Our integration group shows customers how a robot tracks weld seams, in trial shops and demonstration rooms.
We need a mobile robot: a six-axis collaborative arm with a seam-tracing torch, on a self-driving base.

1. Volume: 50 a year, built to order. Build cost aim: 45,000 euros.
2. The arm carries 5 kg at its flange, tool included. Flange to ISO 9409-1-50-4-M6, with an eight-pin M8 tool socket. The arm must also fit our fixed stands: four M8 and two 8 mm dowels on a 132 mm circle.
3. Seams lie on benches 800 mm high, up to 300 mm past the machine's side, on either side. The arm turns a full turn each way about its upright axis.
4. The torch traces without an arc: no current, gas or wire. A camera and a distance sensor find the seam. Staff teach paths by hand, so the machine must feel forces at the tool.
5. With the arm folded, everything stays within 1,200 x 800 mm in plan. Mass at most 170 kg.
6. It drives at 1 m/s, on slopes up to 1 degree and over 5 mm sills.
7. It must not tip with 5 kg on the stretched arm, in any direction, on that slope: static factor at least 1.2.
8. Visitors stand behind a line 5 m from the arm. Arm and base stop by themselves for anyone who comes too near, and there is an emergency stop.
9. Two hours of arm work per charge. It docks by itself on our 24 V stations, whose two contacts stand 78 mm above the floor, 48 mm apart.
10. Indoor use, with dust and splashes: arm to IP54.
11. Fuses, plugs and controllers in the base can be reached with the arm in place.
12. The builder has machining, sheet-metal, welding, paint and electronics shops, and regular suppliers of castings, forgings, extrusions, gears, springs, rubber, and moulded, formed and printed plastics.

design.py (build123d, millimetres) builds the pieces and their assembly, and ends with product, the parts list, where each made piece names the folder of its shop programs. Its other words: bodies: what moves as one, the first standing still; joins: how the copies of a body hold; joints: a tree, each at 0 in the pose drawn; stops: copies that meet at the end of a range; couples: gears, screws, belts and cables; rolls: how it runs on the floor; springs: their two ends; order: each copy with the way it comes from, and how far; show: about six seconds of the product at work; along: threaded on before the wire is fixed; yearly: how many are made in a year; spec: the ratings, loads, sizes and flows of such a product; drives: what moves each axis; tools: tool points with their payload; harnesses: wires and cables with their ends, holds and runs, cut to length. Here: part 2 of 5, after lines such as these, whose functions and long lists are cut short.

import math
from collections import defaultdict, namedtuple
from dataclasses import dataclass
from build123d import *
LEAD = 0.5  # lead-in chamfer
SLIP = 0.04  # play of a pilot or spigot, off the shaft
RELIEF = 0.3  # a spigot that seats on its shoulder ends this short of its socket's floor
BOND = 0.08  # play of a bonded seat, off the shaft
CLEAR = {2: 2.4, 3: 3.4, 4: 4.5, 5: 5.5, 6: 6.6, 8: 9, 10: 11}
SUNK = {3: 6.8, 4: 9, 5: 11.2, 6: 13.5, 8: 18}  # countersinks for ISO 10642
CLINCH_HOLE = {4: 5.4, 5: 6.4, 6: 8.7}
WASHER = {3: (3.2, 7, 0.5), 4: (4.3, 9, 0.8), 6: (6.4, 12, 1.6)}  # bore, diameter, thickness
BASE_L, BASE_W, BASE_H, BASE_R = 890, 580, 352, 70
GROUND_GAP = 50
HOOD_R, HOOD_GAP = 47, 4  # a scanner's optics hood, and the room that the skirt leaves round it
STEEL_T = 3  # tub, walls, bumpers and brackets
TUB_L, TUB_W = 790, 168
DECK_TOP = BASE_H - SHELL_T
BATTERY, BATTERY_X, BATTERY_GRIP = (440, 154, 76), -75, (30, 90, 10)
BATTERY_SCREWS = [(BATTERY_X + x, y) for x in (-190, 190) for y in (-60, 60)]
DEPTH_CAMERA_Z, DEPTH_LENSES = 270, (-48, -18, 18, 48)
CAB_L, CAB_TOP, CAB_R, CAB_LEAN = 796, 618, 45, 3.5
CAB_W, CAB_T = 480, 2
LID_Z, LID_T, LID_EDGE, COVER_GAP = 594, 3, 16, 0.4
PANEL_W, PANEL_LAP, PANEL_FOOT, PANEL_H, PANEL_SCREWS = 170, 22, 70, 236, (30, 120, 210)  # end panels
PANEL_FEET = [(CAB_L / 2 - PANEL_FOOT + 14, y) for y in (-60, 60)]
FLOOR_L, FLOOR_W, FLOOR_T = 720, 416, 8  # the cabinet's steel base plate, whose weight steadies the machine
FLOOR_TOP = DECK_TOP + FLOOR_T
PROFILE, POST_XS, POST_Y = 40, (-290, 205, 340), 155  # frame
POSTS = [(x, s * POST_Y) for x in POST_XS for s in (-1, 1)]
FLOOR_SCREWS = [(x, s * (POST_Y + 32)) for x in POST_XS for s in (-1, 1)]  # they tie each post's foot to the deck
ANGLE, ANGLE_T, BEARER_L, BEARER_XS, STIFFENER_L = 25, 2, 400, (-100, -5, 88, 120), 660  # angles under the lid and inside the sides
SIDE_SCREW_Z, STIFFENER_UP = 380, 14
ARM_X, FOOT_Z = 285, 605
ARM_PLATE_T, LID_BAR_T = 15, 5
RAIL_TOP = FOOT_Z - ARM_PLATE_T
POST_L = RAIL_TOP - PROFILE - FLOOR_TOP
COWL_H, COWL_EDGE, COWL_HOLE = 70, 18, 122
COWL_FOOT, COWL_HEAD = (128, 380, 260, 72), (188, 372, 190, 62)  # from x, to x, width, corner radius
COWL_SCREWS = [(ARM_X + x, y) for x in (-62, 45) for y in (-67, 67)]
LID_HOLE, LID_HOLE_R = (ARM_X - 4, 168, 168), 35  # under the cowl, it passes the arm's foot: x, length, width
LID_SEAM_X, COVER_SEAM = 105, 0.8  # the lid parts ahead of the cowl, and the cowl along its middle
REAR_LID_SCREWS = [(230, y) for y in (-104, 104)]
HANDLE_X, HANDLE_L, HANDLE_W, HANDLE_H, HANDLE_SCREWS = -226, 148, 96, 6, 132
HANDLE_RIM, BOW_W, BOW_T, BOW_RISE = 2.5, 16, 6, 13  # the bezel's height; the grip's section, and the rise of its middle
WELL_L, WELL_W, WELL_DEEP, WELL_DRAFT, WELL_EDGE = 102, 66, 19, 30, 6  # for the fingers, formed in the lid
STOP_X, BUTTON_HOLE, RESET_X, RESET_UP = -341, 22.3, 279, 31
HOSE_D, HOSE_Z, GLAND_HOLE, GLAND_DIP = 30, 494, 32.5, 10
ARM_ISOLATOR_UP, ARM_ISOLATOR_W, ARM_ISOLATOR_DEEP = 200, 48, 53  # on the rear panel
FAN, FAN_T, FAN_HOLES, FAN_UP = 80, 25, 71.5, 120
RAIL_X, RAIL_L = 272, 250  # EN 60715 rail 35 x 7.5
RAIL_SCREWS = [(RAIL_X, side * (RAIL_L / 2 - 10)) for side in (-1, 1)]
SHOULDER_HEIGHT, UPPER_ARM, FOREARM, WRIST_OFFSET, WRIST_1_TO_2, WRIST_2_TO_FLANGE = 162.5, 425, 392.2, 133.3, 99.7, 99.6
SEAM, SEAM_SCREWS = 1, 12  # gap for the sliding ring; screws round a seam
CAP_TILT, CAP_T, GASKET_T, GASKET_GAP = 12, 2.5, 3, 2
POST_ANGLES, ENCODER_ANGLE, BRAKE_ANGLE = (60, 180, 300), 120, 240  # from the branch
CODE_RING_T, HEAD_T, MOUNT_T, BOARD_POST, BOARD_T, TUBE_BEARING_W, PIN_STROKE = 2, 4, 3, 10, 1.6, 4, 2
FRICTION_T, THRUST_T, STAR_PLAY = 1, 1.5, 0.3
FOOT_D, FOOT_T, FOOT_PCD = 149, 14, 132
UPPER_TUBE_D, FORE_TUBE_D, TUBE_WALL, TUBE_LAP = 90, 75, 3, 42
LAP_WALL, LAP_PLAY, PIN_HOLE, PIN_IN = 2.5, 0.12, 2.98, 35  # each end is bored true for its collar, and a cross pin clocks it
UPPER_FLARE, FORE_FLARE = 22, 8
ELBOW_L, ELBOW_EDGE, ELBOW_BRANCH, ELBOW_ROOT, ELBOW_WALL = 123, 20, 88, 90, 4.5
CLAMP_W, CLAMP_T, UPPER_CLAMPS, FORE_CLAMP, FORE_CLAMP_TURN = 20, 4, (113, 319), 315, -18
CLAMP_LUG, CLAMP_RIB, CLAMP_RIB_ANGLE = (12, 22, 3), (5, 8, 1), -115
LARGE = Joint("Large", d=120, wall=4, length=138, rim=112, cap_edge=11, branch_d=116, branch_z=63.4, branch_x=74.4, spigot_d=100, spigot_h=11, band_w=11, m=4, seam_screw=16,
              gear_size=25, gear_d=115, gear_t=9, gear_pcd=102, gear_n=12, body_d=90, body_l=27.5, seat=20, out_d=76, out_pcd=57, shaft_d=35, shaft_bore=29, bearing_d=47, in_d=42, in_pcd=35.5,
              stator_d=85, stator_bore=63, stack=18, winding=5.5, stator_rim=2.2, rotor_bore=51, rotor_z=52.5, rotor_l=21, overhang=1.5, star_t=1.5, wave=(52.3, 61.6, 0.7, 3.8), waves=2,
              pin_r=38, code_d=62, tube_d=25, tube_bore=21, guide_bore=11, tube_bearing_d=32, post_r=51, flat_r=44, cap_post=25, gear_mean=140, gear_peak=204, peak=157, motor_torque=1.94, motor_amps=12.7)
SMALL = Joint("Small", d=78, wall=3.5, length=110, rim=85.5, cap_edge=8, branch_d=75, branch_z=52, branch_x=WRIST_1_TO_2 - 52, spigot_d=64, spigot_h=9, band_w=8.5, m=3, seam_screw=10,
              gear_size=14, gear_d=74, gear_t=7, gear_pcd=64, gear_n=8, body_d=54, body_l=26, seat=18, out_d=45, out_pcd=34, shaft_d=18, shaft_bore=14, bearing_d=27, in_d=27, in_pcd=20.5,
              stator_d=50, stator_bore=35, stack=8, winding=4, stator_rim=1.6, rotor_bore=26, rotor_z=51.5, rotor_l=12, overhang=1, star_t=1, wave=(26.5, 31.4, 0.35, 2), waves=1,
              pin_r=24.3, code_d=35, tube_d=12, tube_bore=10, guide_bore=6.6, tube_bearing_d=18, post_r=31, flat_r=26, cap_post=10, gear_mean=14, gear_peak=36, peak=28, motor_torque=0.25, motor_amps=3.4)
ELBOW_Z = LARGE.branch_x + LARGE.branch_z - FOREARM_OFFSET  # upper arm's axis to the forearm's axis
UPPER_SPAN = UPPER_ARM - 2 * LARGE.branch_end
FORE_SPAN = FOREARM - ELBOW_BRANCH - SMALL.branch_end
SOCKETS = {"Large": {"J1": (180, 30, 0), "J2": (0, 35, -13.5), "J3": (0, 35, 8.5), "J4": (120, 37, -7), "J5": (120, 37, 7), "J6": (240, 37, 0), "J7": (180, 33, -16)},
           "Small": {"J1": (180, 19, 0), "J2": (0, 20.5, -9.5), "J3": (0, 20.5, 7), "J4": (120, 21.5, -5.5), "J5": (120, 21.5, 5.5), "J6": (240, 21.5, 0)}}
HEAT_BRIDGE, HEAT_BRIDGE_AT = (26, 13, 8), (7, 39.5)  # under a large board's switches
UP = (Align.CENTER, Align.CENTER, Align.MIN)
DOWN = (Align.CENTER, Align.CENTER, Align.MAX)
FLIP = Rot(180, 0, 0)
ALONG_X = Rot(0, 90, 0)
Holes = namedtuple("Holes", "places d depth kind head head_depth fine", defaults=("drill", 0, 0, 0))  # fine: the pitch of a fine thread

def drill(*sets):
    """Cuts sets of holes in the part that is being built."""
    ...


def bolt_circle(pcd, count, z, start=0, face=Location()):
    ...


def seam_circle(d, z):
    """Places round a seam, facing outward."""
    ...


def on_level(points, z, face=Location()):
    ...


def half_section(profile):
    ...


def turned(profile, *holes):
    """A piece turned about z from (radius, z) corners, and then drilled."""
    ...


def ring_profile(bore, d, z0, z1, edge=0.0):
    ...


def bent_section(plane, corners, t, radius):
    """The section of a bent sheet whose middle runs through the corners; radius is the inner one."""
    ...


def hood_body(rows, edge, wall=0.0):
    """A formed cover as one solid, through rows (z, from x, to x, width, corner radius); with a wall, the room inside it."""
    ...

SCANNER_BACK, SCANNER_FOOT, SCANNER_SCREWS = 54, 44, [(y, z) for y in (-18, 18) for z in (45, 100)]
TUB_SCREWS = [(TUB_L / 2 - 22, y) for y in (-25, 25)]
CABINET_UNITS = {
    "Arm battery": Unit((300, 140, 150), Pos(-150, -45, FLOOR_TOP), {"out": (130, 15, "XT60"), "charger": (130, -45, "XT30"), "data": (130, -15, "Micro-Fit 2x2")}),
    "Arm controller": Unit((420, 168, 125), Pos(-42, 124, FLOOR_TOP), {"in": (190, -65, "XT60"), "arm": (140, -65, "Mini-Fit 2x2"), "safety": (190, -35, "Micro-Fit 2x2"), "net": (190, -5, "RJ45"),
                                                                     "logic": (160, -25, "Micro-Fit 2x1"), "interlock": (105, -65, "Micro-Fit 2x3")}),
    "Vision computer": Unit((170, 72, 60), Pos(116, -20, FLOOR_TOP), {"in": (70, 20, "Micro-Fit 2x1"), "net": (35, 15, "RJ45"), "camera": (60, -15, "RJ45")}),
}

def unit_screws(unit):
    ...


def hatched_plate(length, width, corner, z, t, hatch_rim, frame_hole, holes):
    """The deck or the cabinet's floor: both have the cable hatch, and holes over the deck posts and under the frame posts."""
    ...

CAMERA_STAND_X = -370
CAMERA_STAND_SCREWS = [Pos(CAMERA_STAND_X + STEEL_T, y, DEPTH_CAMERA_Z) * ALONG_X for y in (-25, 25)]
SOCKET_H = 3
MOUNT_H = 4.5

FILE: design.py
def make_tie_mount():
    with BuildPart() as mount:
        Box(19, 19, 1.5, align=UP)
        Box(9, 8, MOUNT_H, align=UP)
        with Locations((0, 0, 1.5)):
            Box(4.5, 8, 1.8, align=UP, mode=Mode.SUBTRACT)
    return mount.part


def make_din_rail():
    with BuildPart() as rail:
        with BuildSketch(Plane.XZ):
            Polygon((0, 0), (13.5, 0), (13.5, 6.5), (17.5, 6.5), (17.5, 7.5), (12.5, 7.5), (12.5, 1), (0, 1), align=None)
            mirror(about=Plane.YZ)
        extrude(amount=RAIL_L / 2, both=True)
        drill(Holes([Pos(0, y, 1) for _, y in RAIL_SCREWS], CLEAR[5], 1))
    return rail.part


BATTERY_Z = GROUND_GAP + STEEL_T
BATTERY_END = Pos(BATTERY_X + BATTERY[0] / 2, 0, BATTERY_Z)
BATTERY_SOCKETS = {"out": BATTERY_END * Pos(0, 55, 22) * ALONG_X, "data": BATTERY_END * Pos(0, -55, 22) * ALONG_X}
BATTERY_THREADS = Holes(on_level(BATTERY_SCREWS, BATTERY_Z, FLIP), 5, 12)


def make_base_battery():
    with BuildPart() as battery:
        with Locations((BATTERY_X, 0, BATTERY_Z)):
            Box(*BATTERY, align=UP)
        fillet(battery.edges(), 4)
        with Locations(*BATTERY_SOCKETS.values()):
            Box(14, 24, SOCKET_H, align=UP)
        reach, width, bar = BATTERY_GRIP
        with BuildSketch(Plane(BATTERY_END).offset(BATTERY[2] - 2 * bar)):  # grip
            RectangleRounded(2 * reach, width, bar)
            RectangleRounded(2 * reach - bar, width - bar, bar / 2, mode=Mode.SUBTRACT)
        extrude(amount=bar)
        drill(BATTERY_THREADS)
    return battery.part


TUB_UNIT = (44, 90, 70)
TUB_UNIT_THREADS = Holes(on_level(TUB_SCREWS, BATTERY_Z, FLIP), 5, 12)


def make_isolator():
    with BuildPart() as switch:
        with Locations((TUB_SCREWS[0][0], 0, BATTERY_Z)):
            Box(*TUB_UNIT, align=UP)
        with Locations(Pos(TUB_L / 2, 0, BATTERY_Z + 35) * ALONG_X):
            Cylinder(22, 5, align=UP)
            Box(40, 10, 16, align=UP)
        drill(TUB_UNIT_THREADS)
    return switch.part


def make_charging_contacts():
    with BuildPart() as block:
        with Locations((TUB_SCREWS[0][0], 0, BATTERY_Z)):
            Box(*TUB_UNIT, align=UP)
        with Locations(*[(TUB_L / 2, y, BATTERY_Z + 25) for y in (-24, 24)]):
            Box(12, 30, 30)
        drill(TUB_UNIT_THREADS)
    return block.part


SCANNER_THREADS = Holes([Pos(SCANNER_BACK, y, z) * ALONG_X for y, z in SCANNER_SCREWS], 5, 12)


def make_scanner():
    """It hangs hood down; the origin is in the middle of its window."""
    with BuildPart() as scanner:
        with BuildSketch(Plane.XY.offset(22)):
            Circle(51)
            Rectangle(SCANNER_BACK, 102, align=(Align.MIN, Align.CENTER))
        extrude(amount=94)
        revolve(half_section([(0, -26), (44, -26), (HOOD_R, -23), (HOOD_R, -18), (38, 22), (0, 22)]), Axis.Z)
        drill(SCANNER_THREADS)
    return scanner.part


DEPTH_CAMERA_THREADS = Holes([p * Pos(0, 0, -STEEL_T) for p in CAMERA_STAND_SCREWS], 5, 12)


def make_depth_camera():
    with BuildPart() as camera:
        with BuildSketch(Plane.YZ.offset(CAMERA_STAND_X)):
            with Locations((0, DEPTH_CAMERA_Z)):
                SlotOverall(124, 30)
        extrude(amount=-62)
        with Locations(*[Pos(CAMERA_STAND_X - 62, y, DEPTH_CAMERA_Z) * ALONG_X for y in DEPTH_LENSES]):
            Cylinder(8, 5, align=DOWN)
        drill(DEPTH_CAMERA_THREADS)
    return camera.part


# ================================================================ cabinet
# Each end wall has a frame: x points into the cabinet, z runs up the wall.
FRONT_WALL = Pos(-CAB_L / 2, 0, BASE_H) * Rot(0, CAB_LEAN, 0)
REAR_WALL = Pos(CAB_L / 2, 0, BASE_H) * Rot(0, 0, 180)
OUTWARD = Rot(0, -90, 0)
FLOOR_THREADS = [tuple(p.position)[:2] for unit in CABINET_UNITS.values() for p in unit_screws(unit)] + RAIL_SCREWS + [(s * x, y) for x, y in PANEL_FEET for s in (-1, 1)]
FLOOR_HOLES = [Holes(on_level(FLOOR_THREADS, FLOOR_TOP), 5, FLOOR_T + 2, "tap"), Holes(on_level(FLOOR_SCREWS, FLOOR_TOP), CLEAR[6], FLOOR_T + 3)]


def make_cabinet_floor():
    return hatched_plate(FLOOR_L, FLOOR_W, 16, DECK_TOP, FLOOR_T, 0, CLEAR[8], FLOOR_HOLES)


def slot_profile():
    """Corners of the 40 x 40 section with four slots of 8."""
    side = [(18.5, -20), (20, -18.5), (20, -4), (16, -4), (16, -10), (13, -10), (8, -5), (8, 5), (13, 10), (16, 10), (16, 4), (20, 4)]
    return [(x * c - y * s, x * s + y * c) for c, s in ((1, 0), (0, 1), (-1, 0), (0, -1)) for x, y in side]


PROFILE_CORE, PROFILE_VOID, PROFILE_VOIDS = 6.8, 4.5, [(x, y) for x in (-15, 15) for y in (-15, 15)]
POST_THREADS = [Holes([Pos(0, 0, POST_L), FLIP], 8, 24, "tap")]
RAIL_START = POST_XS[0] - PROFILE / 2
FRAME_RAIL_L = POST_XS[-1] - POST_XS[0] + PROFILE
FRAME_RAIL_HOLES = [Holes([Pos(PROFILE / 2, 0, x - RAIL_START) * ALONG_X for x in POST_XS], 8.5, PROFILE + 3)]


def profile_bar(length, holes):
    with BuildPart() as bar:
        with BuildSketch():
            Polygon(*slot_profile(), align=None)
            Circle(PROFILE_CORE / 2, mode=Mode.SUBTRACT)
            with Locations(*PROFILE_VOIDS):
                Rectangle(PROFILE_VOID, PROFILE_VOID, mode=Mode.SUBTRACT)
        extrude(amount=length)
        drill(*holes)
    return bar.part


def make_frame_post():
    return profile_bar(POST_L, POST_THREADS)


def make_frame_rail():
    return profile_bar(FRAME_RAIL_L, FRAME_RAIL_HOLES)


SLOT_LIP = 4
SLOT_NUT_THREAD = 5  # thread diameter
SLOT_NUT_L = 22  # length along the groove
SLOT_NUT_W = 13.5  # width under the lips
SLOT_NUT_B = 6.4  # thickness under the lips
SLOT_NUT_EDGE = 4  # height of the upright sides, above the bevels
SLOT_NUT_NECK = 7.8  # width of the rib that stands in the opening
SLOT_NUT_RIB = 1.2  # height of that rib
SLOT_NUT_END = 8  # from the thread's axis to the near end
SLOT_NUT_BALL = 3.5  # diameter of the sprung ball
SLOT_NUT_OUT = 1.3  # the ball stands out, pressed in by the groove's floor


def make_slot_nut_nut():
    low = SLOT_NUT_W / 2 - (SLOT_NUT_B - SLOT_NUT_EDGE)  # half the width of the underside, between 45 degree bevels
    with BuildPart() as nut:
        with BuildSketch(Plane.YZ.offset(-SLOT_NUT_END)):
            with BuildLine():
                Polyline((-SLOT_NUT_W / 2, 0), (-SLOT_NUT_W / 2, -SLOT_NUT_EDGE), (-low, -SLOT_NUT_B), (low, -SLOT_NUT_B), (SLOT_NUT_W / 2, -SLOT_NUT_EDGE), (SLOT_NUT_W / 2, 0),
                         (SLOT_NUT_NECK / 2, 0), (SLOT_NUT_NECK / 2, SLOT_NUT_RIB), (-SLOT_NUT_NECK / 2, SLOT_NUT_RIB), (-SLOT_NUT_NECK / 2, 0), close=True)
            make_face()
        extrude(amount=SLOT_NUT_L)
        with Locations((SLOT_NUT_L - SLOT_NUT_END - SLOT_NUT_BALL / 2 - 0.6, 0, SLOT_NUT_BALL / 2 - SLOT_NUT_B - SLOT_NUT_OUT)):
            Sphere(SLOT_NUT_BALL / 2)  # the sprung ball, which presses on the groove's floor
        Cylinder(SLOT_NUT_THREAD / 2, 4 * SLOT_NUT_B, mode=Mode.SUBTRACT)
    return nut.part


BEARER_HOLES = Holes(on_level([(14, -POST_Y), (14, POST_Y)], ANGLE_T), CLEAR[5], ANGLE_T + 3)


def angle_bar(length, *holes):
    """An equal angle along y, with its legs along x and z."""
    with BuildPart() as bar:
        with BuildSketch(Plane.XZ):
            Polygon((0, 0), (ANGLE, 0), (ANGLE, ANGLE_T), (ANGLE_T, ANGLE_T), (ANGLE_T, ANGLE), (0, ANGLE), align=None)
        extrude(amount=length / 2, both=True)
        drill(*holes)
    return bar.part


def make_lid_bearer():
    return angle_bar(BEARER_L, BEARER_HOLES)


STIFFENER_HOLE = Holes([Pos(0, 0, SIDE_SCREW_Z - BASE_H - STIFFENER_UP) * OUTWARD], CLEAR[4], ANGLE_T + 3)


def make_side_stiffener():
    return angle_bar(STIFFENER_L, STIFFENER_HOLE)


FOOT_PLACE = Pos(ARM_X, 0, FOOT_Z)
ARM_WAY = (60, 60, 25)  # the arm's wires pass here
RESET_WAY = (RESET_X - 10, -82)  # the reset button's wires pass here
ARM_PLATE_HOLES = [Holes([FOOT_PLACE * p for p in bolt_circle(FOOT_PCD, 4, 0, 45)], 8, ARM_PLATE_T + 3, "tap"),
                   Holes([FOOT_PLACE * p for p in bolt_circle(FOOT_PCD, 2, 0, 90)], 7.98, ARM_PLATE_T + 2, "ream"),  # 0.03 tight on the dowels
                   Holes(on_level(POSTS[2:], FOOT_Z), CLEAR[8], ARM_PLATE_T + 3),
                   Holes(on_level(COWL_SCREWS + REAR_LID_SCREWS, FOOT_Z), 5, ARM_PLATE_T + 2, "tap")]


def make_arm_plate():
    with BuildPart() as plate:
        with BuildSketch(Plane.XY.offset(RAIL_TOP)):
            with Locations(((POST_XS[1] + POST_XS[2]) / 2, 0)):
                RectangleRounded(POST_XS[2] - POST_XS[1] + PROFILE + 6, 2 * POST_Y + PROFILE, 8)
            with Locations((ARM_X, 0)):
                RectangleRounded(*ARM_WAY, mode=Mode.SUBTRACT)
            with Locations(RESET_WAY):
                Circle(8, mode=Mode.SUBTRACT)
        extrude(amount=ARM_PLATE_T)
        drill(*ARM_PLATE_HOLES)
    return plate.part


HANDLE_FEET = [(HANDLE_X + s * HANDLE_SCREWS / 2, 0) for s in (-1, 1)]
LID_BAR_THREADS = [Holes(on_level(HANDLE_FEET, RAIL_TOP + LID_BAR_T), 5, LID_BAR_T + 2, "tap")]


def make_lid_bar():
    with BuildPart() as bar:
        with BuildSketch(Plane.XY.offset(RAIL_TOP)) as outline:
            with Locations((POST_XS[0], 0)):
                Rectangle(PROFILE, 2 * POST_Y + PROFILE)
                Rectangle(HANDLE_L, PROFILE, align=(Align.MIN, Align.CENTER))
            fillet(outline.vertices(), 8)
            with Locations(*POSTS[:2]):
                Circle(CLEAR[8] / 2, mode=Mode.SUBTRACT)
        extrude(amount=LID_BAR_T)
        drill(*LID_BAR_THREADS)
    return bar.part


def panel_screws(wall, sides=(-1, 1)):
    return [wall * Pos(0, side * (PANEL_W - PANEL_LAP) / 2, up) * OUTWARD for side in sides for up in PANEL_SCREWS]


def cabinet_block(inset):
    """The room that one side wraps."""
    lean, rear, top = math.radians(CAB_LEAN), CAB_L / 2 - inset, LID_Z - COVER_GAP
    front = inset / math.cos(lean) - CAB_L / 2
    with BuildPart() as block:
        with BuildSketch(Plane.XZ.offset(PANEL_W / 2 - PANEL_LAP)):
            Polygon((front + COVER_GAP * math.tan(lean), BASE_H + COVER_GAP), (rear, BASE_H + COVER_GAP), (rear, top), (front + (top - BASE_H) * math.tan(lean), top), align=None)
        extrude(amount=(CAB_W - PANEL_W) / 2 + PANEL_LAP - inset)
        fillet(block.edges().group_by(Axis.Y)[0].filter_by(Axis.X, reverse=True), CAB_R - inset)
    return block.part


SIDE_SCREW = Pos(0, -CAB_W / 2, SIDE_SCREW_Z) * Rot(90, 0, 0)


def make_left_cabinet_side():
    with BuildPart() as side:
        add(cabinet_block(0))
        add(cabinet_block(CAB_T), mode=Mode.SUBTRACT)
        drill(Holes(panel_screws(FRONT_WALL, [-1]) + panel_screws(REAR_WALL, [1]) + [SIDE_SCREW], 5, CAB_T))
    return side.part


def make_right_cabinet_side():
    return mirror(make_left_cabinet_side(), Plane.XZ)


FAN_PLACE = FRONT_WALL * Pos(CAB_T, 0, FAN_UP) * OUTWARD
FAN_SCREWS = [Pos(x * FAN_HOLES / 2, y * FAN_HOLES / 2, 0) for x in (-1, 1) for y in (-1, 1)]
GLAND_PLACE = REAR_WALL * Pos(CAB_T, 0, HOSE_Z - BASE_H) * OUTWARD * Rot(0, 0, -90 - GLAND_DIP)
ARM_ISOLATOR_PLACE = REAR_WALL * Pos(CAB_T, 0, ARM_ISOLATOR_UP) * OUTWARD


def end_panel(wall, vent_up, *holes):
    top, low = [(wall * Pos(1.5 * CAB_T, 0, up)).position for up in (PANEL_H, 0)]
    z = FLOOR_TOP + CAB_T / 2
    heel = low.X + (top.X - low.X) * (z - low.Z) / (top.Z - low.Z)
    with BuildPart() as panel:
        extrude(bent_section(Plane.XZ, [(top.X, top.Z), (heel, z), (math.copysign(CAB_L / 2 - PANEL_FOOT, heel), z)], CAB_T, CAB_T), PANEL_W / 2, both=True)
        with BuildSketch(Plane(wall * Pos(0, 0, vent_up) * OUTWARD)):  # air slots
            with GridLocations(9, 0, 7, 1):
                SlotOverall(62, 5, rotation=90)
        extrude(amount=-3 * CAB_T, mode=Mode.SUBTRACT)
        drill(Holes(panel_screws(wall), CLINCH_HOLE[4], 3 * CAB_T), Holes([Pos(math.copysign(x, heel), y, FLOOR_TOP + CAB_T) for x, y in PANEL_FEET], CLEAR[5], CAB_T), *holes)
    return panel.part


def make_front_panel():
    return end_panel(FRONT_WALL, FAN_UP, Holes([FAN_PLACE * p for p in FAN_SCREWS], CLEAR[4], 2 * CAB_T))


def make_rear_panel():
    return end_panel(REAR_WALL, 60, Holes([GLAND_PLACE], GLAND_HOLE, 2 * CAB_T), Holes([ARM_ISOLATOR_PLACE], BUTTON_HOLE, 2 * CAB_T))


LID_FRONT = (LID_Z - BASE_H) * math.tan(math.radians(CAB_LEAN)) - CAB_L / 2
LID_ROWS = [(z, LID_FRONT + inset, CAB_L / 2 - inset, CAB_W - 2 * inset, CAB_R - inset) for z, inset in ((LID_Z, 0), (CAB_TOP, 1.5))]
LID_HOLES = [Holes(on_level(HANDLE_FEET, CAB_TOP), 6, LID_T + 2), Holes([Pos(STOP_X, 0, CAB_TOP)], BUTTON_HOLE, LID_T)]
REAR_LID_HOLES = Holes(on_level(REAR_LID_SCREWS, CAB_TOP), 6, LID_T + 2)


def with_well(body, wall=0.0):
    """The lid's body, or with a wall the room inside it, with the hollow under the handle."""
    lean, z = math.radians(WELL_DRAFT), CAB_TOP - wall
    grow = wall / math.cos(lean) - wall * math.tan(lean)
    with BuildPart() as top:
        add(body)
        with BuildSketch(Plane.XY.offset(z)):
            with Locations((HANDLE_X, 0)):
                SlotOverall(WELL_L + 2 * grow, WELL_W + 2 * grow)
        extrude(amount=-WELL_DEEP, taper=WELL_DRAFT, mode=Mode.SUBTRACT)
        for level, r in ((z, WELL_EDGE + LID_T - wall), (z - WELL_DEEP, WELL_EDGE + wall)):
            fillet([e for e in top.edges() if abs(e.center().Z - level) < 0.01 and math.dist(e.center(), (HANDLE_X, 0, level)) < WELL_L], r)
    return top.part


def lid_part(keep):
    """One side of the seam in the formed top."""
    with BuildPart() as top:
        add(with_well(hood_body(LID_ROWS, LID_EDGE)))
        add(with_well(hood_body(LID_ROWS, LID_EDGE, LID_T), LID_T), mode=Mode.SUBTRACT)
        split(bisect_by=Plane.YZ.offset(LID_SEAM_X + COVER_SEAM * (keep == Keep.TOP)), keep=keep)
    return top.part


def make_lid():
    with BuildPart() as lid:
        add(lid_part(Keep.BOTTOM))
        drill(*LID_HOLES)
    return lid.part


def make_rear_lid():
    with BuildPart() as lid:
        add(lid_part(Keep.TOP))
        with BuildSketch(Plane.XY.offset(CAB_TOP)):
            with Locations((LID_HOLE[0], 0)):
                RectangleRounded(*LID_HOLE[1:], LID_HOLE_R)
        extrude(amount=-2 * LID_T, mode=Mode.SUBTRACT)
        drill(REAR_LID_HOLES)
    return lid.part


COWL_TOP = CAB_TOP + COWL_H
COWL_Z = CAB_TOP + COVER_GAP
COWL_ROWS = [(COWL_Z, *COWL_FOOT), (COWL_TOP, *COWL_HEAD)]
COWL_SLOPE = (COWL_FOOT[2] - COWL_HEAD[2]) / 2 / (COWL_TOP - COWL_Z)
RESET_PLACE = Pos(RESET_X, COWL_SLOPE * RESET_UP - COWL_FOOT[2] / 2, COWL_Z + RESET_UP) * Rot(90 - math.degrees(math.atan(COWL_SLOPE)), 0, 0)
RESET_HOLE = Holes([RESET_PLACE], 22.25, 10)


def cowl_screw_holes(side):
    return Holes(on_level([(x, y) for x, y in COWL_SCREWS if side * y > 0], COWL_TOP), 6, LID_T + 2)


def cowl_half(side):
    with BuildPart() as cowl:
        add(hood_body(COWL_ROWS, COWL_EDGE))
        add(hood_body(COWL_ROWS, COWL_EDGE, LID_T), mode=Mode.SUBTRACT)
        drill(Holes([Pos(ARM_X, 0, COWL_TOP)], COWL_HOLE, 2 * LID_T), cowl_screw_holes(side), RESET_HOLE)
        split(bisect_by=Plane((0, side * COVER_SEAM / 2, 0), z_dir=(0, side, 0)))
    return cowl.part


def make_cowl():
    return cowl_half(-1)


def make_right_cowl():
    return cowl_half(1)


def make_lid_handle():
    """A bow across an oval bezel, with 29 of room for the fingers under it. Its two screws hold the lid down on its bar."""
    foot = HANDLE_SCREWS / 2 - 5.5
    with BuildPart() as handle:
        with BuildSketch():
            Ellipse(HANDLE_SCREWS / 2 + 2, HANDLE_W / 2)
            Ellipse(HANDLE_SCREWS / 2 - 11, HANDLE_W / 2 - 9, mode=Mode.SUBTRACT)
        extrude(amount=HANDLE_RIM)
        fillet(handle.edges().group_by(Axis.Z)[-1], 1.5)
        with BuildLine(Plane.XZ) as bow:
            ThreePointArc((-foot, BOW_T / 2), (0, BOW_RISE), (foot, BOW_T / 2))
        with BuildSketch(Plane(bow.line @ 0, (0, 1, 0), bow.line % 0)):
            RectangleRounded(BOW_W, BOW_T, 2.5)
        sweep()
        with GridLocations(HANDLE_SCREWS, 0, 2, 1):
            Cylinder((HANDLE_L - HANDLE_SCREWS) / 2, HANDLE_H, align=UP)
            Cylinder(CLEAR[5] / 2, HANDLE_H, align=UP, mode=Mode.SUBTRACT)
    return handle.part


BUTTON_D, BUTTON_COLLAR, BUTTON_NECK, BUTTON_DEEP, STOP_RISE, STOP_TRAVEL = 22, 29.5, 13, 47, 39, 5
RESET_DEEP = 22


def make_stop_body():
    return turned([(0, -BUTTON_NECK), (BUTTON_D / 2, -BUTTON_NECK), (BUTTON_D / 2, 0), (BUTTON_COLLAR / 2, 0), (BUTTON_COLLAR / 2, 10), (BUTTON_COLLAR / 2 - 1, 11), (9.15, 11), (9.15, 0), (0, 0)])


def make_stop_head():
    with BuildPart() as head:
        with Locations((0, 0, STOP_RISE)):
            Cylinder(20, 19, align=DOWN)
        fillet(head.edges().group_by(Axis.Z)[-1], 9)
        fillet(head.edges().group_by(Axis.Z)[0], 4)
        with Locations((0, 0, STOP_TRAVEL)):
            Cylinder(9, 20, align=UP)
    return head.part


def make_button_nut():
    with BuildPart() as nut:
        Cylinder(14.5, 6, align=DOWN)
        with PolarLocations(14.5, 12):
            Cylinder(1.5, 6, align=DOWN, mode=Mode.SUBTRACT)
        Cylinder(BUTTON_D / 2, 6, align=DOWN, mode=Mode.SUBTRACT)
    return nut.part


def make_stop_contacts():
    with BuildPart() as contacts:
        with Locations((0, 0, -BUTTON_NECK)):
            Box(BUTTON_COLLAR, BUTTON_COLLAR, 6, align=DOWN)
            with GridLocations(10, 0, 2, 1):
                Box(9.7, 38, BUTTON_DEEP - BUTTON_NECK, align=DOWN)
    return contacts.part


def make_reset_button():
    return turned([(0, -RESET_DEEP), (9, -RESET_DEEP), (9, -BUTTON_NECK), (BUTTON_D / 2, -BUTTON_NECK), (BUTTON_D / 2, 0), (16, 0), (16, 3), (14, 5), (11.5, 5), (11.5, 4), (11, 4), (11, 6), (0, 6.5)])


def make_arm_isolator():
    with BuildPart() as handle:
        with BuildSketch():
            RectangleRounded(ARM_ISOLATOR_W, ARM_ISOLATOR_W, 4)
        extrude(amount=4)
        Cylinder(20, 10, align=UP)
        Box(40, 9, 23, align=UP)
        with Locations(Pos(12, 0, 16) * Rot(90, 0, 0)):  # for a padlock
            Cylinder(3.5, 9, mode=Mode.SUBTRACT)
        Cylinder(BUTTON_D / 2, BUTTON_NECK, align=DOWN)
    return handle.part


def make_arm_isolator_contacts():
    with BuildPart() as contacts:
        with Locations((0, 0, -BUTTON_NECK)):
            Box(ARM_ISOLATOR_W, ARM_ISOLATOR_W, ARM_ISOLATOR_DEEP - BUTTON_NECK, align=DOWN)
        chamfer(contacts.edges().filter_by(Axis.Z), 4)
    return contacts.part


def make_fan():
    with BuildPart() as fan:
        with BuildSketch():
            RectangleRounded(FAN, FAN, 4)
            Circle(FAN / 2 - 2, mode=Mode.SUBTRACT)
            Circle(16)
            with PolarLocations(27, 7):
                Rectangle(25, 2, rotation=20)
        extrude(amount=-FAN_T)
        drill(Holes(FAN_SCREWS, 4, FAN_T))
    return fan.part


GLAND_L, GLAND_D, GLAND_BORE, GLAND_COLLAR, GLAND_BEND, GLAND_BEND_R = 26, 37, 26, 6, 70, 24  # an elbow, which sends the hose's slack to the far side
GLAND_MOUTH = Pos(GLAND_BEND_R, 0, GLAND_COLLAR) * Rot(0, GLAND_BEND, 0) * Pos(-GLAND_BEND_R, 0, 0)


def make_hose_gland():
    bore, r, hose = GLAND_BORE / 2, GLAND_D / 2, HOSE_D / 2 + 0.2
    with BuildPart() as gland:
        revolve(half_section([(bore, -12), (16, -12), (16, 0), (20, 0), (20, GLAND_COLLAR), (bore, GLAND_COLLAR)]), Axis.Z)
        with BuildSketch(Plane.XY.offset(GLAND_COLLAR)):
            Circle(r)
            Circle(bore, mode=Mode.SUBTRACT)
        revolve(axis=Axis((GLAND_BEND_R, 0, GLAND_COLLAR), (0, 1, 0)), revolution_arc=GLAND_BEND)
        add(GLAND_MOUTH * turned([(bore, 0), (r + 1, 0), (r + 1, GLAND_L), (hose, GLAND_L), (hose, 2), (bore, 2)]))
    return gland.part


def make_gland_nut():
    return make_nut(32, 38, 6)


# ================================================================ joints
def rim_plane(j, lift=0.0):
    """The slanted seat of the cap: high over the branch, low opposite."""
    return Plane(Pos(0, 0, j.rim) * Rot(0, -CAP_TILT, 0)).offset(lift)


def branch_place(j):
    """The next seam on a housing; z points out of the branch."""
    return Pos(j.branch_x, 0, j.branch_z) * ALONG_X


def socket_screws(j):
    return seam_circle(j.band_seat, j.screw_z)


def socket_holes(j, seam):
    return Holes([seam * p for p in socket_screws(j)], CLEAR[j.m], (j.band_seat - j.spigot_d) / 2 + 2, "sunk", SUNK[j.m])


def spigot_threads(j, shift=0.0):
    return Holes(seam_circle(j.spigot_d, j.screw_z - shift), j.m, 3 * j.m, "tap")


SEAT_CUTTER = 3  # its run-out leaves two small flats on a wrist's barrel


def cut_socket(j, seam):
    """Bore, band seat and screw ring that take a spigot, below the given seam."""
    r, low = j.spigot_d / 2, -SEAM - j.spigot_h
    for profile in ([(0, 0), (0, low), (r, low), (r, -SEAM - LEAD), (r + LEAD + SEAM, 0)], ring_profile(j.band_seat, j.band_seat + 2 * SEAT_CUTTER, -SEAM - j.band_w, 0)):
        add(seam * turned(profile), mode=Mode.SUBTRACT)
    drill(socket_holes(j, seam))


def housing_skin(j, stock=0.0):
    with BuildPart() as skin:
        with Locations((0, 0, -stock)):
            Cylinder(j.d / 2, j.length + 2 * stock, align=UP, rotation=(0, 0, 180))
        with Locations(Pos(0, 0, j.branch_z) * ALONG_X):
            Cylinder(j.branch_d / 2, j.branch_end + stock, align=UP)
    return skin.part


def housing_room(j):
    """What the core leaves: the room under the cap, less three posts, and the cable pocket in the branch."""
    with BuildPart() as well:
        with Locations((0, 0, j.deck)):
            Cylinder(j.d / 2 - j.wall, j.length - j.deck, align=UP, rotation=(0, 0, 150))
        fillet(well.edges().sort_by(Axis.Z)[0], 2)
    with BuildPart() as room:
        with BuildSketch(Plane.YZ.offset(j.d / 6)) as pocket:
            with Locations((0, j.branch_z)):
                Circle(j.spigot_d / 2 - 4)
            with Locations((0, j.seat + 4 * j.m + 3)):
                Rectangle(j.d, j.d, align=(Align.CENTER, Align.MAX), mode=Mode.SUBTRACT)
            fillet(pocket.vertices().group_by(Axis.Y)[0], 5)
        extrude(amount=j.branch_x - j.d / 6)
        gear_boss, stator_boss = j.body_d / 2 + j.wall, max(j.stator_d / 2 + j.wall, j.post_r - 3)  # the posts run into the stator's boss, and leave no fin on the core
        revolve(half_section([(0, 0), (gear_boss, 0), (gear_boss, j.body_end + 2), (stator_boss, j.body_end + 5), (stator_boss, j.deck), (0, j.deck)]), Axis.Z, mode=Mode.SUBTRACT)
        add(well.part)
        with BuildSketch():
            with Locations(*[Rot(0, 0, a) * Pos(j.post_r + j.d / 4, 0) for a in POST_ANGLES]):
                SlotCenterToCenter(j.d / 2, 8)
            with Locations(*[Rot(0, 0, a) * Pos(j.post_r + j.d / 4, side * 6) for a, side in ((POST_ANGLES[0], 1), (POST_ANGLES[2], -1))]):
                Rectangle(j.d / 2, 12)
        extrude(amount=j.mount_z + 1.5, mode=Mode.SUBTRACT)
    return room.part


def gear_screws(j, z):
    return bolt_circle(j.gear_pcd, j.gear_n, z, 180 / j.gear_n, FLIP)


def post_places(j, z):
    return bolt_circle(2 * j.post_r, 3, z, POST_ANGLES[0])


def gear_threads(j):
    return Holes(gear_screws(j, j.seat), j.m, 2.5 * j.m, "tap")


def post_threads(j):
    return Holes(post_places(j, j.mount_z), 3, 7, "tap")


def housing_bores(j):
    """Diameter and depth from the seam: skirt, gear seat, stator seat, and the way for the windings."""
    return [(j.gear_d + 0.4, j.seat), (j.body_d, j.body_end + 1), (j.stator_d, j.stack_top), (j.stator_d - j.stator_rim, j.deck + 1)]

def make_housing(j):
    with BuildPart() as housing:
        add(housing_skin(j))
        split(bisect_by=rim_plane(j), keep=Keep.BOTTOM)
        add(housing_room(j), mode=Mode.SUBTRACT)
        for d, depth in housing_bores(j):
            Cylinder(d / 2, depth, align=UP, mode=Mode.SUBTRACT)
        with Locations((0, 0, j.seat)):
            Cone(j.body_d / 2 + LEAD, j.body_d / 2, LEAD, align=UP, mode=Mode.SUBTRACT)
        with Locations((0, 0, j.mount_z)):  # the posts are milled level for the mounting plate
            Cylinder(j.board_r + 0.5, j.length, align=UP, mode=Mode.SUBTRACT)
        cut_socket(j, branch_place(j))
        drill(gear_threads(j), post_threads(j))
    return housing.part


CAP_FLOOR = 3


def make_cap(j):
    with BuildPart() as room:
        Cylinder(j.d / 2 - CAP_T, j.length - CAP_T, align=UP)
        fillet(room.edges().group_by(Axis.Z)[-1], j.cap_edge - CAP_T)
        with BuildSketch(Plane.XY.offset(j.cap_seat)):  # screw bosses
            with PolarLocations(j.post_r + 5, 3, POST_ANGLES[0]):
                SlotCenterToCenter(10, 10)
        extrude(amount=j.length, mode=Mode.SUBTRACT)
    with BuildPart() as cap:
        Cylinder(j.d / 2, j.length, align=UP)
        fillet(cap.edges().group_by(Axis.Z)[-1], j.cap_edge)
        add(room.part, mode=Mode.SUBTRACT)
        split(bisect_by=rim_plane(j, GASKET_GAP), keep=Keep.TOP)
        drill(Holes(post_places(j, j.length), CLEAR[3], j.length - j.cap_seat, "counter", WASHER[3][1] + 0.5, j.length - j.cap_seat - CAP_FLOOR))
    return cap.part


def make_cap_gasket(j):
    """Drawn as cut; the cap, seated on its three posts, squeezes it by a third."""
    stretch = 1 / math.cos(math.radians(CAP_TILT))
    with BuildPart() as gasket:
        with BuildSketch():
            for r, mode in ((j.d / 2 - 0.2, Mode.ADD), (j.d / 2 - j.wall + 0.2, Mode.SUBTRACT)):
                Ellipse(r * stretch, r, mode=mode)
        extrude(amount=GASKET_T)
    return gasket.part


BAND_RUBBER, BAND_STRETCH = 2, 1


def make_seam_band(j):
    """Drawn as cut, smaller than its seat."""
    bore = j.band_seat - BAND_STRETCH
    return turned(ring_profile(bore, bore + 2 * BAND_RUBBER, -SEAM - j.band_w, -SEAM))


SLIDING_T = 0.8


def make_sliding_ring(j):
    """It narrows the turning gap against dirt; the seals proper are those of the gear unit."""
    return turned(ring_profile(j.spigot_d + 0.4, j.d - 0.5, 0, SLIDING_T))


def output_holes(j, neck=0.0):
    return Holes(bolt_circle(j.out_pcd, j.gear_n, -SEAM - j.spigot_h, 0, FLIP), CLEAR[j.m], j.spigot_h + 2, *(() if neck else ("counter", 2 * j.m, j.spigot_h - 1.5 * j.m - 0.5)))


def flange_end(j, neck=0.0):
    return RELIEF * bool(neck) - SEAM - j.spigot_h - neck


def flange_profile(j, neck=0.0):
    """An output flange: a register on the gear, a seat for the cable tube, and the spigot; wrist 1 has a neck between them."""
    r, face, back, end, tube = (j.spigot_d - SLIP) / 2, -0.3, -SEAM - j.spigot_h, flange_end(j, neck), j.tube_d / 2
    register = [(tube, -SEAM - 2), (j.shaft_d / 2 + 1.5, -SEAM - 2), (j.shaft_d / 2 + 1.5, -SEAM), ((j.out_d + SLIP) / 2, -SEAM), ((j.out_d + SLIP) / 2, face), (r, face)]
    collar = [(r, -SEAM), (j.d / 2, -SEAM), (j.d / 2, -neck), (j.branch_d / 2, -SEAM - neck), (r, -SEAM - neck)] if neck else []
    hollow = [(j.out_d / 2, end), (j.out_d / 2, back)] if neck else []
    return register + collar + [(r, end + LEAD), (r - LEAD, end)] + hollow + [(tube + LEAD, back), (tube, back + LEAD)]


def make_output_flange(j, neck=0.0):
    return turned(flange_profile(j, neck), output_holes(j, neck), spigot_threads(j, neck))


def cable_tube_profile(j):
    return ring_profile(j.tube_bore, j.tube_d - SLIP, -SEAM - j.spigot_h, j.tube_end, 0.3)


def make_cable_tube(j):
    return turned(cable_tube_profile(j))


GUIDE_FLANGE, GUIDE_POST = 1.2, 7


def make_wire_guide(j):
    """A bush that hangs from the board into the turning cable tube. The bus wires are tied to its post, so that they twist below it and not at their plug."""
    r, bore, low, top = j.tube_bore / 2 - 0.5, j.guide_bore / 2, j.tube_end - j.d / 6, j.board_top + GUIDE_FLANGE
    with BuildPart() as guide:
        revolve(half_section([(r - 0.9, low), (r, low), (r, j.board_z - 0.5), (r + 1.4, j.board_z), (r + 1.4, j.board_top), (r + 2.4, j.board_top), (r + 2.4, top), (bore, top), (bore, low + r)]), Axis.Z)
        with Locations((bore + 1.3, 0, j.board_top)):
            Box(2.4, 4, GUIDE_POST, align=UP)
    return guide.part


BUSH_LIP, BUSH_IN, BUSH_PLAY = 1.5, 6, 0.3


def make_wire_bush(j):
    """A bell mouth in the output end of the cable tube, over which the bus wires turn off."""
    r, bore = (j.tube_bore - BUSH_PLAY) / 2, (j.tube_bore + j.guide_bore) / 4 - 0.5
    flare = j.tube_d / 2 + 1 - bore
    with BuildPart() as bush:
        with BuildSketch(Plane.XZ) as section:
            Polygon((bore, -BUSH_LIP), (j.tube_d / 2 + 2, -BUSH_LIP), (j.tube_d / 2 + 2, 0), (r, 0), (r, BUSH_IN), (r - 0.9, BUSH_IN), (bore, BUSH_IN - 1), align=None)
            fillet(section.vertices().sort_by_distance((bore, -BUSH_LIP))[0], flare - 0.5)
        revolve(axis=Axis.Z)
    return bush.part


def hub_profile(j):
    seat, pilot, collar, bore = (j.rotor_bore - SLIP) / 2, (j.in_d + SLIP) / 2, j.rotor_bore / 2 + 2.5, j.shaft_bore / 2
    return [(bore, j.in_end), (pilot, j.in_end), (pilot, j.in_end - 2.5), (pilot + LEAD, j.in_end - 3), (collar, j.in_end - 3), (collar, j.rotor_z),
            (seat, j.rotor_z), (seat, j.hub_end - 0.3), (seat - 0.3, j.hub_end), (bore, j.hub_end)]


def rotor_screws(j, z):
    return bolt_circle(j.in_pcd, 3, z)


def hub_holes(j):
    return Holes(rotor_screws(j, j.hub_end), 3.2, j.hub_end - j.in_end + 1.5)


def make_rotor_hub(j):
    return turned(hub_profile(j), hub_holes(j))


# The brake holds a joint that its motor has stopped. If the supply fails in motion, the pin stops the star, which slips between wave washer and bronze rings
# at 1.55 N m (large, 151 N) or 0.29 N m (small, 52 N): above what weight and payload turn back, and below the gear's repeated peak.
def make_friction_ring(j):
    return turned(ring_profile(j.rotor_bore + STAR_PLAY, j.stator_bore - 2 * AIR_GAP, 0, FRICTION_T))


def make_thrust_plate(j):
    """Clamped on the hub's end, it takes the brake's spring force and rubbing."""
    return turned(ring_profile(j.shaft_bore, j.code_d, 0, THRUST_T), Holes(rotor_screws(j, THRUST_T), 3.2, THRUST_T))


STAR_TEETH = 6


def make_brake_star(j):
    root, tip = j.pin_r - 2.3, j.pin_r + 1.5
    with BuildPart() as star:
        with BuildSketch() as outline:
            Circle(root)
            with PolarLocations(root - 1, STAR_TEETH, 30):
                Polygon((0, -3), (tip - root + 1, -1.6), (tip - root + 1, 1.6), (0, 3), align=None)
            fillet([v for v in outline.vertices() if abs(v.Y) > 1], 0.8)
            Circle((j.rotor_bore + STAR_PLAY) / 2, mode=Mode.SUBTRACT)
        extrude(amount=j.star_t)
    return star.part


def make_spring_washer(j):
    """Three waves, drawn at their working height; free they stand 5.5 (large) and 3.8 (small) high."""
    bore, d, t, height = j.wave
    rise, turns = (height - t) / 2, [math.radians(10 * k) for k in range(36)]
    rims = [Edge.make_spline([(r * math.cos(a), r * math.sin(a), rise + rise * math.cos(3 * a)) for a in turns], periodic=True) for r in (bore / 2, d / 2)]
    with BuildPart() as washer:
        extrude(Face.make_surface_from_curves(*rims), amount=t, dir=(0, 0, 1))
    return washer.part


def head_screws(j, z):
    return [Pos(j.code_d / 2 + 3.5, y, z) for y in (-5, 5)]


def flatted_disc(j, t, bore):
    """Mounting plate and drive board: three flats leave ways for the leads."""
    with BuildPart() as disc:
        with BuildSketch():
            Circle(j.board_r)
            with PolarLocations(j.flat_r, 3):
                Rectangle(j.d, j.d, align=(Align.MIN, Align.CENTER), mode=Mode.SUBTRACT)
            Circle(bore / 2, mode=Mode.SUBTRACT)
            with Locations(*post_places(j, 0)):
                Circle(1.6, mode=Mode.SUBTRACT)
        extrude(amount=t)
    return disc.part


def solenoid_place(j, z):
    return Rot(0, 0, BRAKE_ANGLE) * Pos(j.pin_r, 0, z)


WIRE_POST_IN, WIRE_POST_T, WIRE_POST_W, WIRE_POST_FOOT, TIE_W = 5, 2.4, 7, 4, 3


def wire_post_place(j, z):
    return Pos(j.flat_r - WIRE_POST_IN, SOCKETS[j.name]["J2"][2], z)


def wire_tie_z(j):
    return j.board_top + 0.6 * j.cap_post - TIE_W


def make_wire_post(j):
    """It rises past the board's edge, and the bus wires from the branch are tied to its waist. Its heel hooks over the mounting plate's flat, so that it can't turn."""
    face, waist = WIRE_POST_IN + 0.2, wire_tie_z(j) - j.mount_top
    with BuildPart() as post:
        with BuildSketch(Plane.XZ):
            Polygon((-3.5, 0), (face, 0), (face, -2), (face + WIRE_POST_T, -2), (face + WIRE_POST_T, waist + TIE_W), (face, waist + TIE_W), (face, WIRE_POST_FOOT), (-3.5, WIRE_POST_FOOT), align=None)
        extrude(amount=WIRE_POST_W / 2, both=True)
        with Locations(*[(face, side * WIRE_POST_W / 2, waist) for side in (-1, 1)]):
            Box(4 * WIRE_POST_T, 2, TIE_W, mode=Mode.SUBTRACT)
        drill(Holes([Pos(0, 0, WIRE_POST_FOOT)], CLEAR[3], WIRE_POST_FOOT))
    return post.part


def mount_holes(j):
    return [Holes([solenoid_place(j, MOUNT_T)], 8, MOUNT_T + 3, "tap"), Holes([wire_post_place(j, MOUNT_T)], 3, MOUNT_T + 1.5, "tap"),
            Holes([Rot(0, 0, ENCODER_ANGLE) * p for p in head_screws(j, MOUNT_T)], CLEAR[2], MOUNT_T + 1)]


def make_mounting_plate(j):
    with BuildPart() as plate:
        add(flatted_disc(j, MOUNT_T, j.tube_bearing_d + SLIP))
        with Locations(solenoid_place(j, 0)):
            Cylinder(8.5, MOUNT_T, align=UP)
        drill(*mount_holes(j))
        if j is LARGE:
            drill(Holes([Pos(*HEAT_BRIDGE_AT) * p for p in HEAT_BRIDGE_THREADS.places], CLEAR[3], MOUNT_T))
    return plate.part


HEAT_BRIDGE_THREADS = Holes(on_level([(-7, 0), (7, 0)], 0, FLIP), 3, HEAT_BRIDGE[2] + 1, "tap")


def make_heat_bridge():
    """With its gap pad it leads the switches' 3.6 W into the mounting plate and the housing."""
    with BuildPart() as bridge:
        with BuildSketch():
            RectangleRounded(*HEAT_BRIDGE[:2], 2)
        extrude(amount=HEAT_BRIDGE[2])
        drill(HEAT_BRIDGE_THREADS)
    return bridge.part


def make_gap_pad():
    """Drawn as squeezed."""
    with BuildPart() as pad:
        Box(*HEAT_BRIDGE[:2], BOARD_POST - HEAT_BRIDGE[2], align=UP)
    return pad.part


def socket_place(j, ref):
    angle, r, shift = SOCKETS[j.name][ref]
    return Rot(0, 0, angle) * Pos(r, shift, 0)


def make_drive_board(j):
    return flatted_disc(j, BOARD_T, j.tube_bore + 2)


def make_tube_bearing_outer(j):
    r = j.tube_bearing_d / 2
    return turned([(r - 1.4, 0.8 - TUBE_BEARING_W), (r, 0.8 - TUBE_BEARING_W), (r, 0), (r + 0.8, 0), (r + 0.8, 0.8), (r - 1.4, 0.8)])


def make_tube_bearing_inner(j):
    return turned(ring_profile(j.tube_d, j.tube_bearing_d - 2.9, 0.8 - TUBE_BEARING_W, 0.8))


def make_motor_code_ring(j):
    return turned(ring_profile(j.shaft_bore, j.code_d, 0, CODE_RING_T), Holes(rotor_screws(j, CODE_RING_T), 3.2, CODE_RING_T))


def make_output_code_ring(j):
    r, top = j.tube_d / 2, j.code_z + CODE_RING_T
    return turned([(r, j.mount_top + 0.8), (r + 1.2, j.mount_top + 0.8), (r + 1.2, j.code_z), (j.code_d / 2, j.code_z), (j.code_d / 2, top), (r, top)])


HEAD_REACH = 7  # a read head's back, beyond its ring


def make_read_head(j, hole):
    with BuildPart() as head:
        with Locations((j.code_d / 2 + HEAD_REACH, 0, 0)):
            Box(10.5, 16, HEAD_T, align=(Align.MAX, Align.CENTER, Align.MIN))
        drill(Holes(head_screws(j, HEAD_T), hole, HEAD_T))
    return head.part


SOLENOID_D, SOLENOID_H, SOLENOID_NOSE, SOLENOID_THREAD, PIN_D = 12, 8, 10, 7.2, 3


def make_solenoid():
    r = PIN_D / 2 + 0.03
    return turned([(r, -SOLENOID_NOSE), (3, -SOLENOID_NOSE), (3, -SOLENOID_THREAD), (4, -SOLENOID_THREAD), (4, 0), (SOLENOID_D / 2, 0), (SOLENOID_D / 2, SOLENOID_H),
                   (0, SOLENOID_H), (0, 6), (3.1, 6), (3.1, 3 - PIN_STROKE), (r, 3 - PIN_STROKE)])


def make_brake_pin():
    """Drawn powered, 0.5 clear of the star; its spring drops it between the teeth, and its collar stops it 1.5 short of the coils."""
    tip = -MOUNT_T - HEAD_T - CODE_RING_T - THRUST_T - FRICTION_T
    return turned([(0, tip), (PIN_D / 2, tip), (PIN_D / 2, 3), (3, 3), (3, 6), (0, 6)])


SLOTS, POLES, AIR_GAP, MAGNET_T = 18, 20, 0.6, 1.5


def make_stator(j):
    outer, inner = j.stator_d / 2 - j.stator_rim, j.stator_bore / 2 + 1.3
    with BuildPart() as stator:
        with BuildSketch(Plane.XY.offset(-j.winding)):  # coils
            Circle(outer)
            Circle(inner, mode=Mode.SUBTRACT)
            with PolarLocations((outer + inner) / 2, SLOTS, 10):
                Rectangle(outer - inner + 2, 1, mode=Mode.SUBTRACT)
        extrude(amount=j.stack + 2 * j.winding)
        revolve(half_section(ring_profile(j.stator_bore, j.stator_d - BOND, 0, j.stack)), Axis.Z)
    return stator.part


def make_rotor(j):
    outer = j.stator_bore / 2 - AIR_GAP
    with BuildPart() as rotor:
        with BuildSketch():
            Circle(outer)
            Circle(j.rotor_bore / 2, mode=Mode.SUBTRACT)
            with PolarLocations(outer, POLES):
                Rectangle(MAGNET_T, 0.5, mode=Mode.SUBTRACT)
        extrude(amount=j.stack + 2 * j.overhang)
        revolve(half_section(ring_profile(j.rotor_bore, 2 * (outer - MAGNET_T), 0, j.rotor_l)), Axis.Z)
    return rotor.part


# The parts of the bought gear unit, in the joint's frame; teeth and single rollers are left out
ROLLER = 2.8


def make_bearing_outer_ring(j):
    r, z, body = j.out_d / 2 + 0.05, j.seat / 2, (j.body_d - SLIP) / 2
    return turned([(r, 0), (body, 0), (body, j.seat - j.gear_t), (j.gear_d / 2, j.seat - j.gear_t), (j.gear_d / 2, j.seat), (r, j.seat), (r, z + ROLLER), (r + ROLLER, z), (r, z - ROLLER)],
                  Holes(gear_screws(j, j.seat - j.gear_t), CLEAR[j.m], j.gear_t))


def make_crossed_rollers(j):
    r, z = j.out_d / 2 + 0.05, j.seat / 2
    return turned([(r, z - ROLLER), (r + ROLLER, z), (r, z + ROLLER), (r - ROLLER, z)])


def output_threads(j):
    return Holes(bolt_circle(j.out_pcd, j.gear_n, -SEAM, 0, FLIP), j.m, j.m + 3.5)


INPUT_BEARING_W = 6


def make_bearing_inner_ring(j):
    r, z, bore, top = j.out_d / 2, j.seat / 2, j.shaft_d / 2 + 0.4, j.seat - 2
    return turned([(bore, -SEAM), (r, -SEAM), (r, z - ROLLER), (r - ROLLER, z), (r, z + ROLLER), (r, top), (j.bearing_d / 2, top), (j.bearing_d / 2, top - INPUT_BEARING_W), (bore, top - INPUT_BEARING_W)], output_threads(j))


def mesh_zone(j):
    """Pitch radius, and where the teeth begin and end."""
    return j.gear_size * 1.27, j.seat + 10, j.body_end - INPUT_BEARING_W - 3


def make_flexspline(j):
    r, _, end = mesh_zone(j)
    return turned([(j.bearing_d / 2 + 1, j.seat - 2), (r, j.seat - 2), (r, end), (r - 0.8, end), (r - 0.8, j.seat), (j.bearing_d / 2 + 1, j.seat)])


def make_circular_spline(j):
    (r, start, end), room, body, bore = mesh_zone(j), j.out_d / 2 + 0.05, (j.body_d - SLIP) / 2, j.shaft_d / 2 + 0.4
    return turned([(room, j.seat), (body, j.seat), (body, j.body_end - 0.8), (body - 0.8, j.body_end), (bore, j.body_end), (bore, j.body_end - 1.5), (j.bearing_d / 2, j.body_end - 1.5),
                   (j.bearing_d / 2, end + 1.5), (r + 0.1, end + 1.5), (r + 0.1, start), (room, start)])


def input_threads(j):
    return Holes(rotor_screws(j, j.in_end), 3, 5.4)


def make_wave_generator(j):
    (r, start, end), bore, shaft = mesh_zone(j), j.shaft_bore / 2, j.shaft_d / 2
    return turned([(bore, -SEAM - 1), (shaft, -SEAM - 1), (shaft, start), (r - 0.9, start), (r - 0.9, end), (shaft, end), (shaft, j.body_end + 0.2), (j.in_d / 2, j.body_end + 0.2), (j.in_d / 2, j.in_end), (bore, j.in_end)], input_threads(j))


def make_input_bearing(j):
    return turned(ring_profile(j.shaft_d + 0.06, j.bearing_d, 0, INPUT_BEARING_W, 0.3))


# ================================================================ links
def socket_profile(j, seam, room):
    """The turned end that takes a spigot below a seam, from the outside round to the room's radius."""
    top, low, r = seam - SEAM, seam - SEAM - j.spigot_h, j.spigot_d / 2
    return [(j.branch_d / 2, top - j.band_w), (j.band_seat / 2, top - j.band_w), (j.band_seat / 2, top), (r + LEAD, top), (r, top - LEAD), (r, low), (room, low)]


FOOT_SEAM = SHOULDER_HEIGHT - LARGE.branch_z
FOOT_PROFILE = [(53, 0), (FOOT_D / 2 - LEAD, 0), (FOOT_D / 2, LEAD), (FOOT_D / 2, FOOT_T - 1), (FOOT_D / 2 - 1, FOOT_T), (LARGE.branch_d / 2, FOOT_T),
                *socket_profile(LARGE, FOOT_SEAM, 46), (46, FOOT_SEAM - 17), (53, FOOT_SEAM - 24)]
FOOT_HOLES = [Holes(bolt_circle(FOOT_PCD, 4, 0, 45, FLIP), 8.5, FOOT_T + 3), Holes(bolt_circle(FOOT_PCD, 2, 0, 90, FLIP), 8.03, FOOT_T + 2, "ream"), socket_holes(LARGE, Pos(0, 0, FOOT_SEAM))]


def make_foot():
    return turned(FOOT_PROFILE, *FOOT_HOLES)


def collar_profile(j, tube_d, flare):
    """A tube's end fitting: spigot, flare, and the lap that is bonded into the tube."""
    r, end, lap, top = (j.spigot_d - SLIP) / 2, RELIEF - SEAM - j.spigot_h, (tube_d - 2 * LAP_WALL - LAP_PLAY) / 2, flare - SEAM
    bore = j.band_seat / 2 - j.seam_screw - 0.5  # the screws' tips stay in the wall, off the wires
    slope = [(j.branch_d / 2, 3), (tube_d / 2 + 4, flare / 2)] if tube_d < j.branch_d else []
    mouth = [(lap - 3, top + TUBE_LAP), (lap - 3, top), (bore, top - 4)]
    return [(bore + 1, end), (r - LEAD, end), (r, end + LEAD), (r, -SEAM), (j.branch_d / 2, -SEAM), *slope, (tube_d / 2, top), (lap, top),
            (lap, top + TUBE_LAP - 1), (lap - 1, top + TUBE_LAP), *mouth, (bore, end + 1)]


def collar_pin_hole(tube_d, flare):
    return Holes([Pos(tube_d / 2 - LAP_WALL, 0, flare - SEAM + PIN_IN) * ALONG_X], PIN_HOLE, 6, "ream")


def make_upper_arm_collar():
    return turned(collar_profile(LARGE, UPPER_TUBE_D, UPPER_FLARE), spigot_threads(LARGE), collar_pin_hole(UPPER_TUBE_D, UPPER_FLARE))


def make_forearm_collar():
    return turned(collar_profile(SMALL, FORE_TUBE_D, FORE_FLARE), spigot_threads(SMALL), collar_pin_hole(FORE_TUBE_D, FORE_FLARE))


UPPER_TUBE_L, FORE_TUBE_L = UPPER_SPAN - 2 * UPPER_FLARE, FORE_SPAN - 2 * FORE_FLARE


def link_tube_profile(d, length):
    seat, bore, depth = d / 2 - LAP_WALL, d / 2 - TUBE_WALL, TUBE_LAP + 1
    end = [(bore, depth + 1), (seat, depth), (seat, LEAD), (seat + LEAD, 0), (d / 2, 0)]
    return end + [(r, length - z) for r, z in reversed(end)]


def tube_pin_holes(d, length):
    return Holes([Pos(d / 2, 0, z) * ALONG_X for z in (PIN_IN, length - PIN_IN)], PIN_HOLE, 6, "ream")


def make_link_tube(d, length):
    return turned(link_tube_profile(d, length), tube_pin_holes(d, length))


ELBOW_OUT = Pos(ELBOW_BRANCH + SEAM, 0, -ELBOW_Z + LARGE.branch_z) * ALONG_X
ELBOW_END = -ELBOW_L


def elbow_body(wall=0.0, stock=0.0):
    """The barrel with its round end and the tapered branch to the forearm; with a wall, the room inside."""
    neck, lip = ELBOW_BRANCH - SMALL.spigot_h - 4, -SEAM - LARGE.spigot_h - 4
    r = LARGE.branch_d / 2 - wall
    mouth, throat = (LARGE.spigot_d / 2 - 4, SMALL.spigot_d / 2 - 4) if wall else (r, SMALL.branch_d / 2)
    with BuildPart() as body:
        revolve(half_section([(0, ELBOW_END + wall), (r, ELBOW_END + wall + 3), (r, lip - 8), (mouth, lip), (mouth, stock - SEAM), (0, stock - SEAM)]).rotate(Axis.Z, 180), Axis.Z)
        fillet(body.edges().filter_by(GeomType.CIRCLE).sort_by(Axis.Z)[0], ELBOW_EDGE - wall)
        add(ELBOW_OUT * Pos(0, 0, -ELBOW_BRANCH - SEAM) * turned([(0, 0), (ELBOW_ROOT / 2 - wall, 0), (SMALL.branch_d / 2 - wall, neck - 6), (throat, neck), (throat, ELBOW_BRANCH + stock), (0, ELBOW_BRANCH + stock)]))
    return body.part


def make_elbow():
    with BuildPart() as elbow:
        add(elbow_body())
        add(elbow_body(ELBOW_WALL, 1), mode=Mode.SUBTRACT)
        cut_socket(LARGE, Location())
        cut_socket(SMALL, ELBOW_OUT)
    return elbow.part


def hose_ring(c):
    return Pos(c.tube_d / 2 + c.bridge + HOSE_D / 2, 0, 0) * Rot(0, c.lean, 0)


CLAMP_JAW = 10  # half width of the bridge, under the screw's head and the nut


def clamp_screw(c):
    return Pos(c.tube_d / 2 + c.bridge / 2, CLAMP_JAW, 0) * Rot(-90, 0, 0)


def make_hose_clamp(c):
    """Two rings, slit from the tube's bore outward: one screw closes both."""
    r, reach = c.tube_d / 2, hose_ring(c).position.X
    with BuildPart() as clamp:
        with Locations(hose_ring(c)):
            Cylinder(HOSE_D / 2 + CLAMP_T, 3 * CLAMP_W)
        Box(4 * reach, 4 * reach, CLAMP_W, mode=Mode.INTERSECT)
        with BuildSketch():
            Circle(r + CLAMP_T)
            with Locations((-r - CLAMP_T, 0)):  # lug at the back of the band
                RectangleRounded(*CLAMP_LUG)
            with PolarLocations(r + CLAMP_T, 1, CLAMP_RIB_ANGLE):  # rib across the band
                RectangleRounded(*CLAMP_RIB)
            Rectangle(reach, 2 * CLAMP_JAW + 10, align=(Align.MIN, Align.CENTER))
            Circle(r, mode=Mode.SUBTRACT)
        extrude(amount=CLAMP_W / 2, both=True)
        with Locations(hose_ring(c)):
            Cylinder(HOSE_D / 2, 3 * CLAMP_W, mode=Mode.SUBTRACT)
        Box(2 * reach, 2, CLAMP_W, align=(Align.MIN, Align.CENTER, Align.CENTER), mode=Mode.SUBTRACT)
        with Locations(clamp_screw(c)):
            Cylinder(3.9, c.tube_d, align=UP, mode=Mode.SUBTRACT)
        with BuildSketch(Plane(FLIP * clamp_screw(c))):
            RegularPolygon(3.65, 6, major_radius=False, rotation=30)
        extrude(amount=c.tube_d, mode=Mode.SUBTRACT)
        drill(Holes([clamp_screw(c)], CLEAR[4], 2 * CLAMP_JAW))
    return clamp.part


SADDLE_L, SADDLE_W, SADDLE_T, SADDLE_BRIDGE, SADDLE_SLOT = 18, 24, 1.5, (10, 8, 4.8), (4, 1.6)
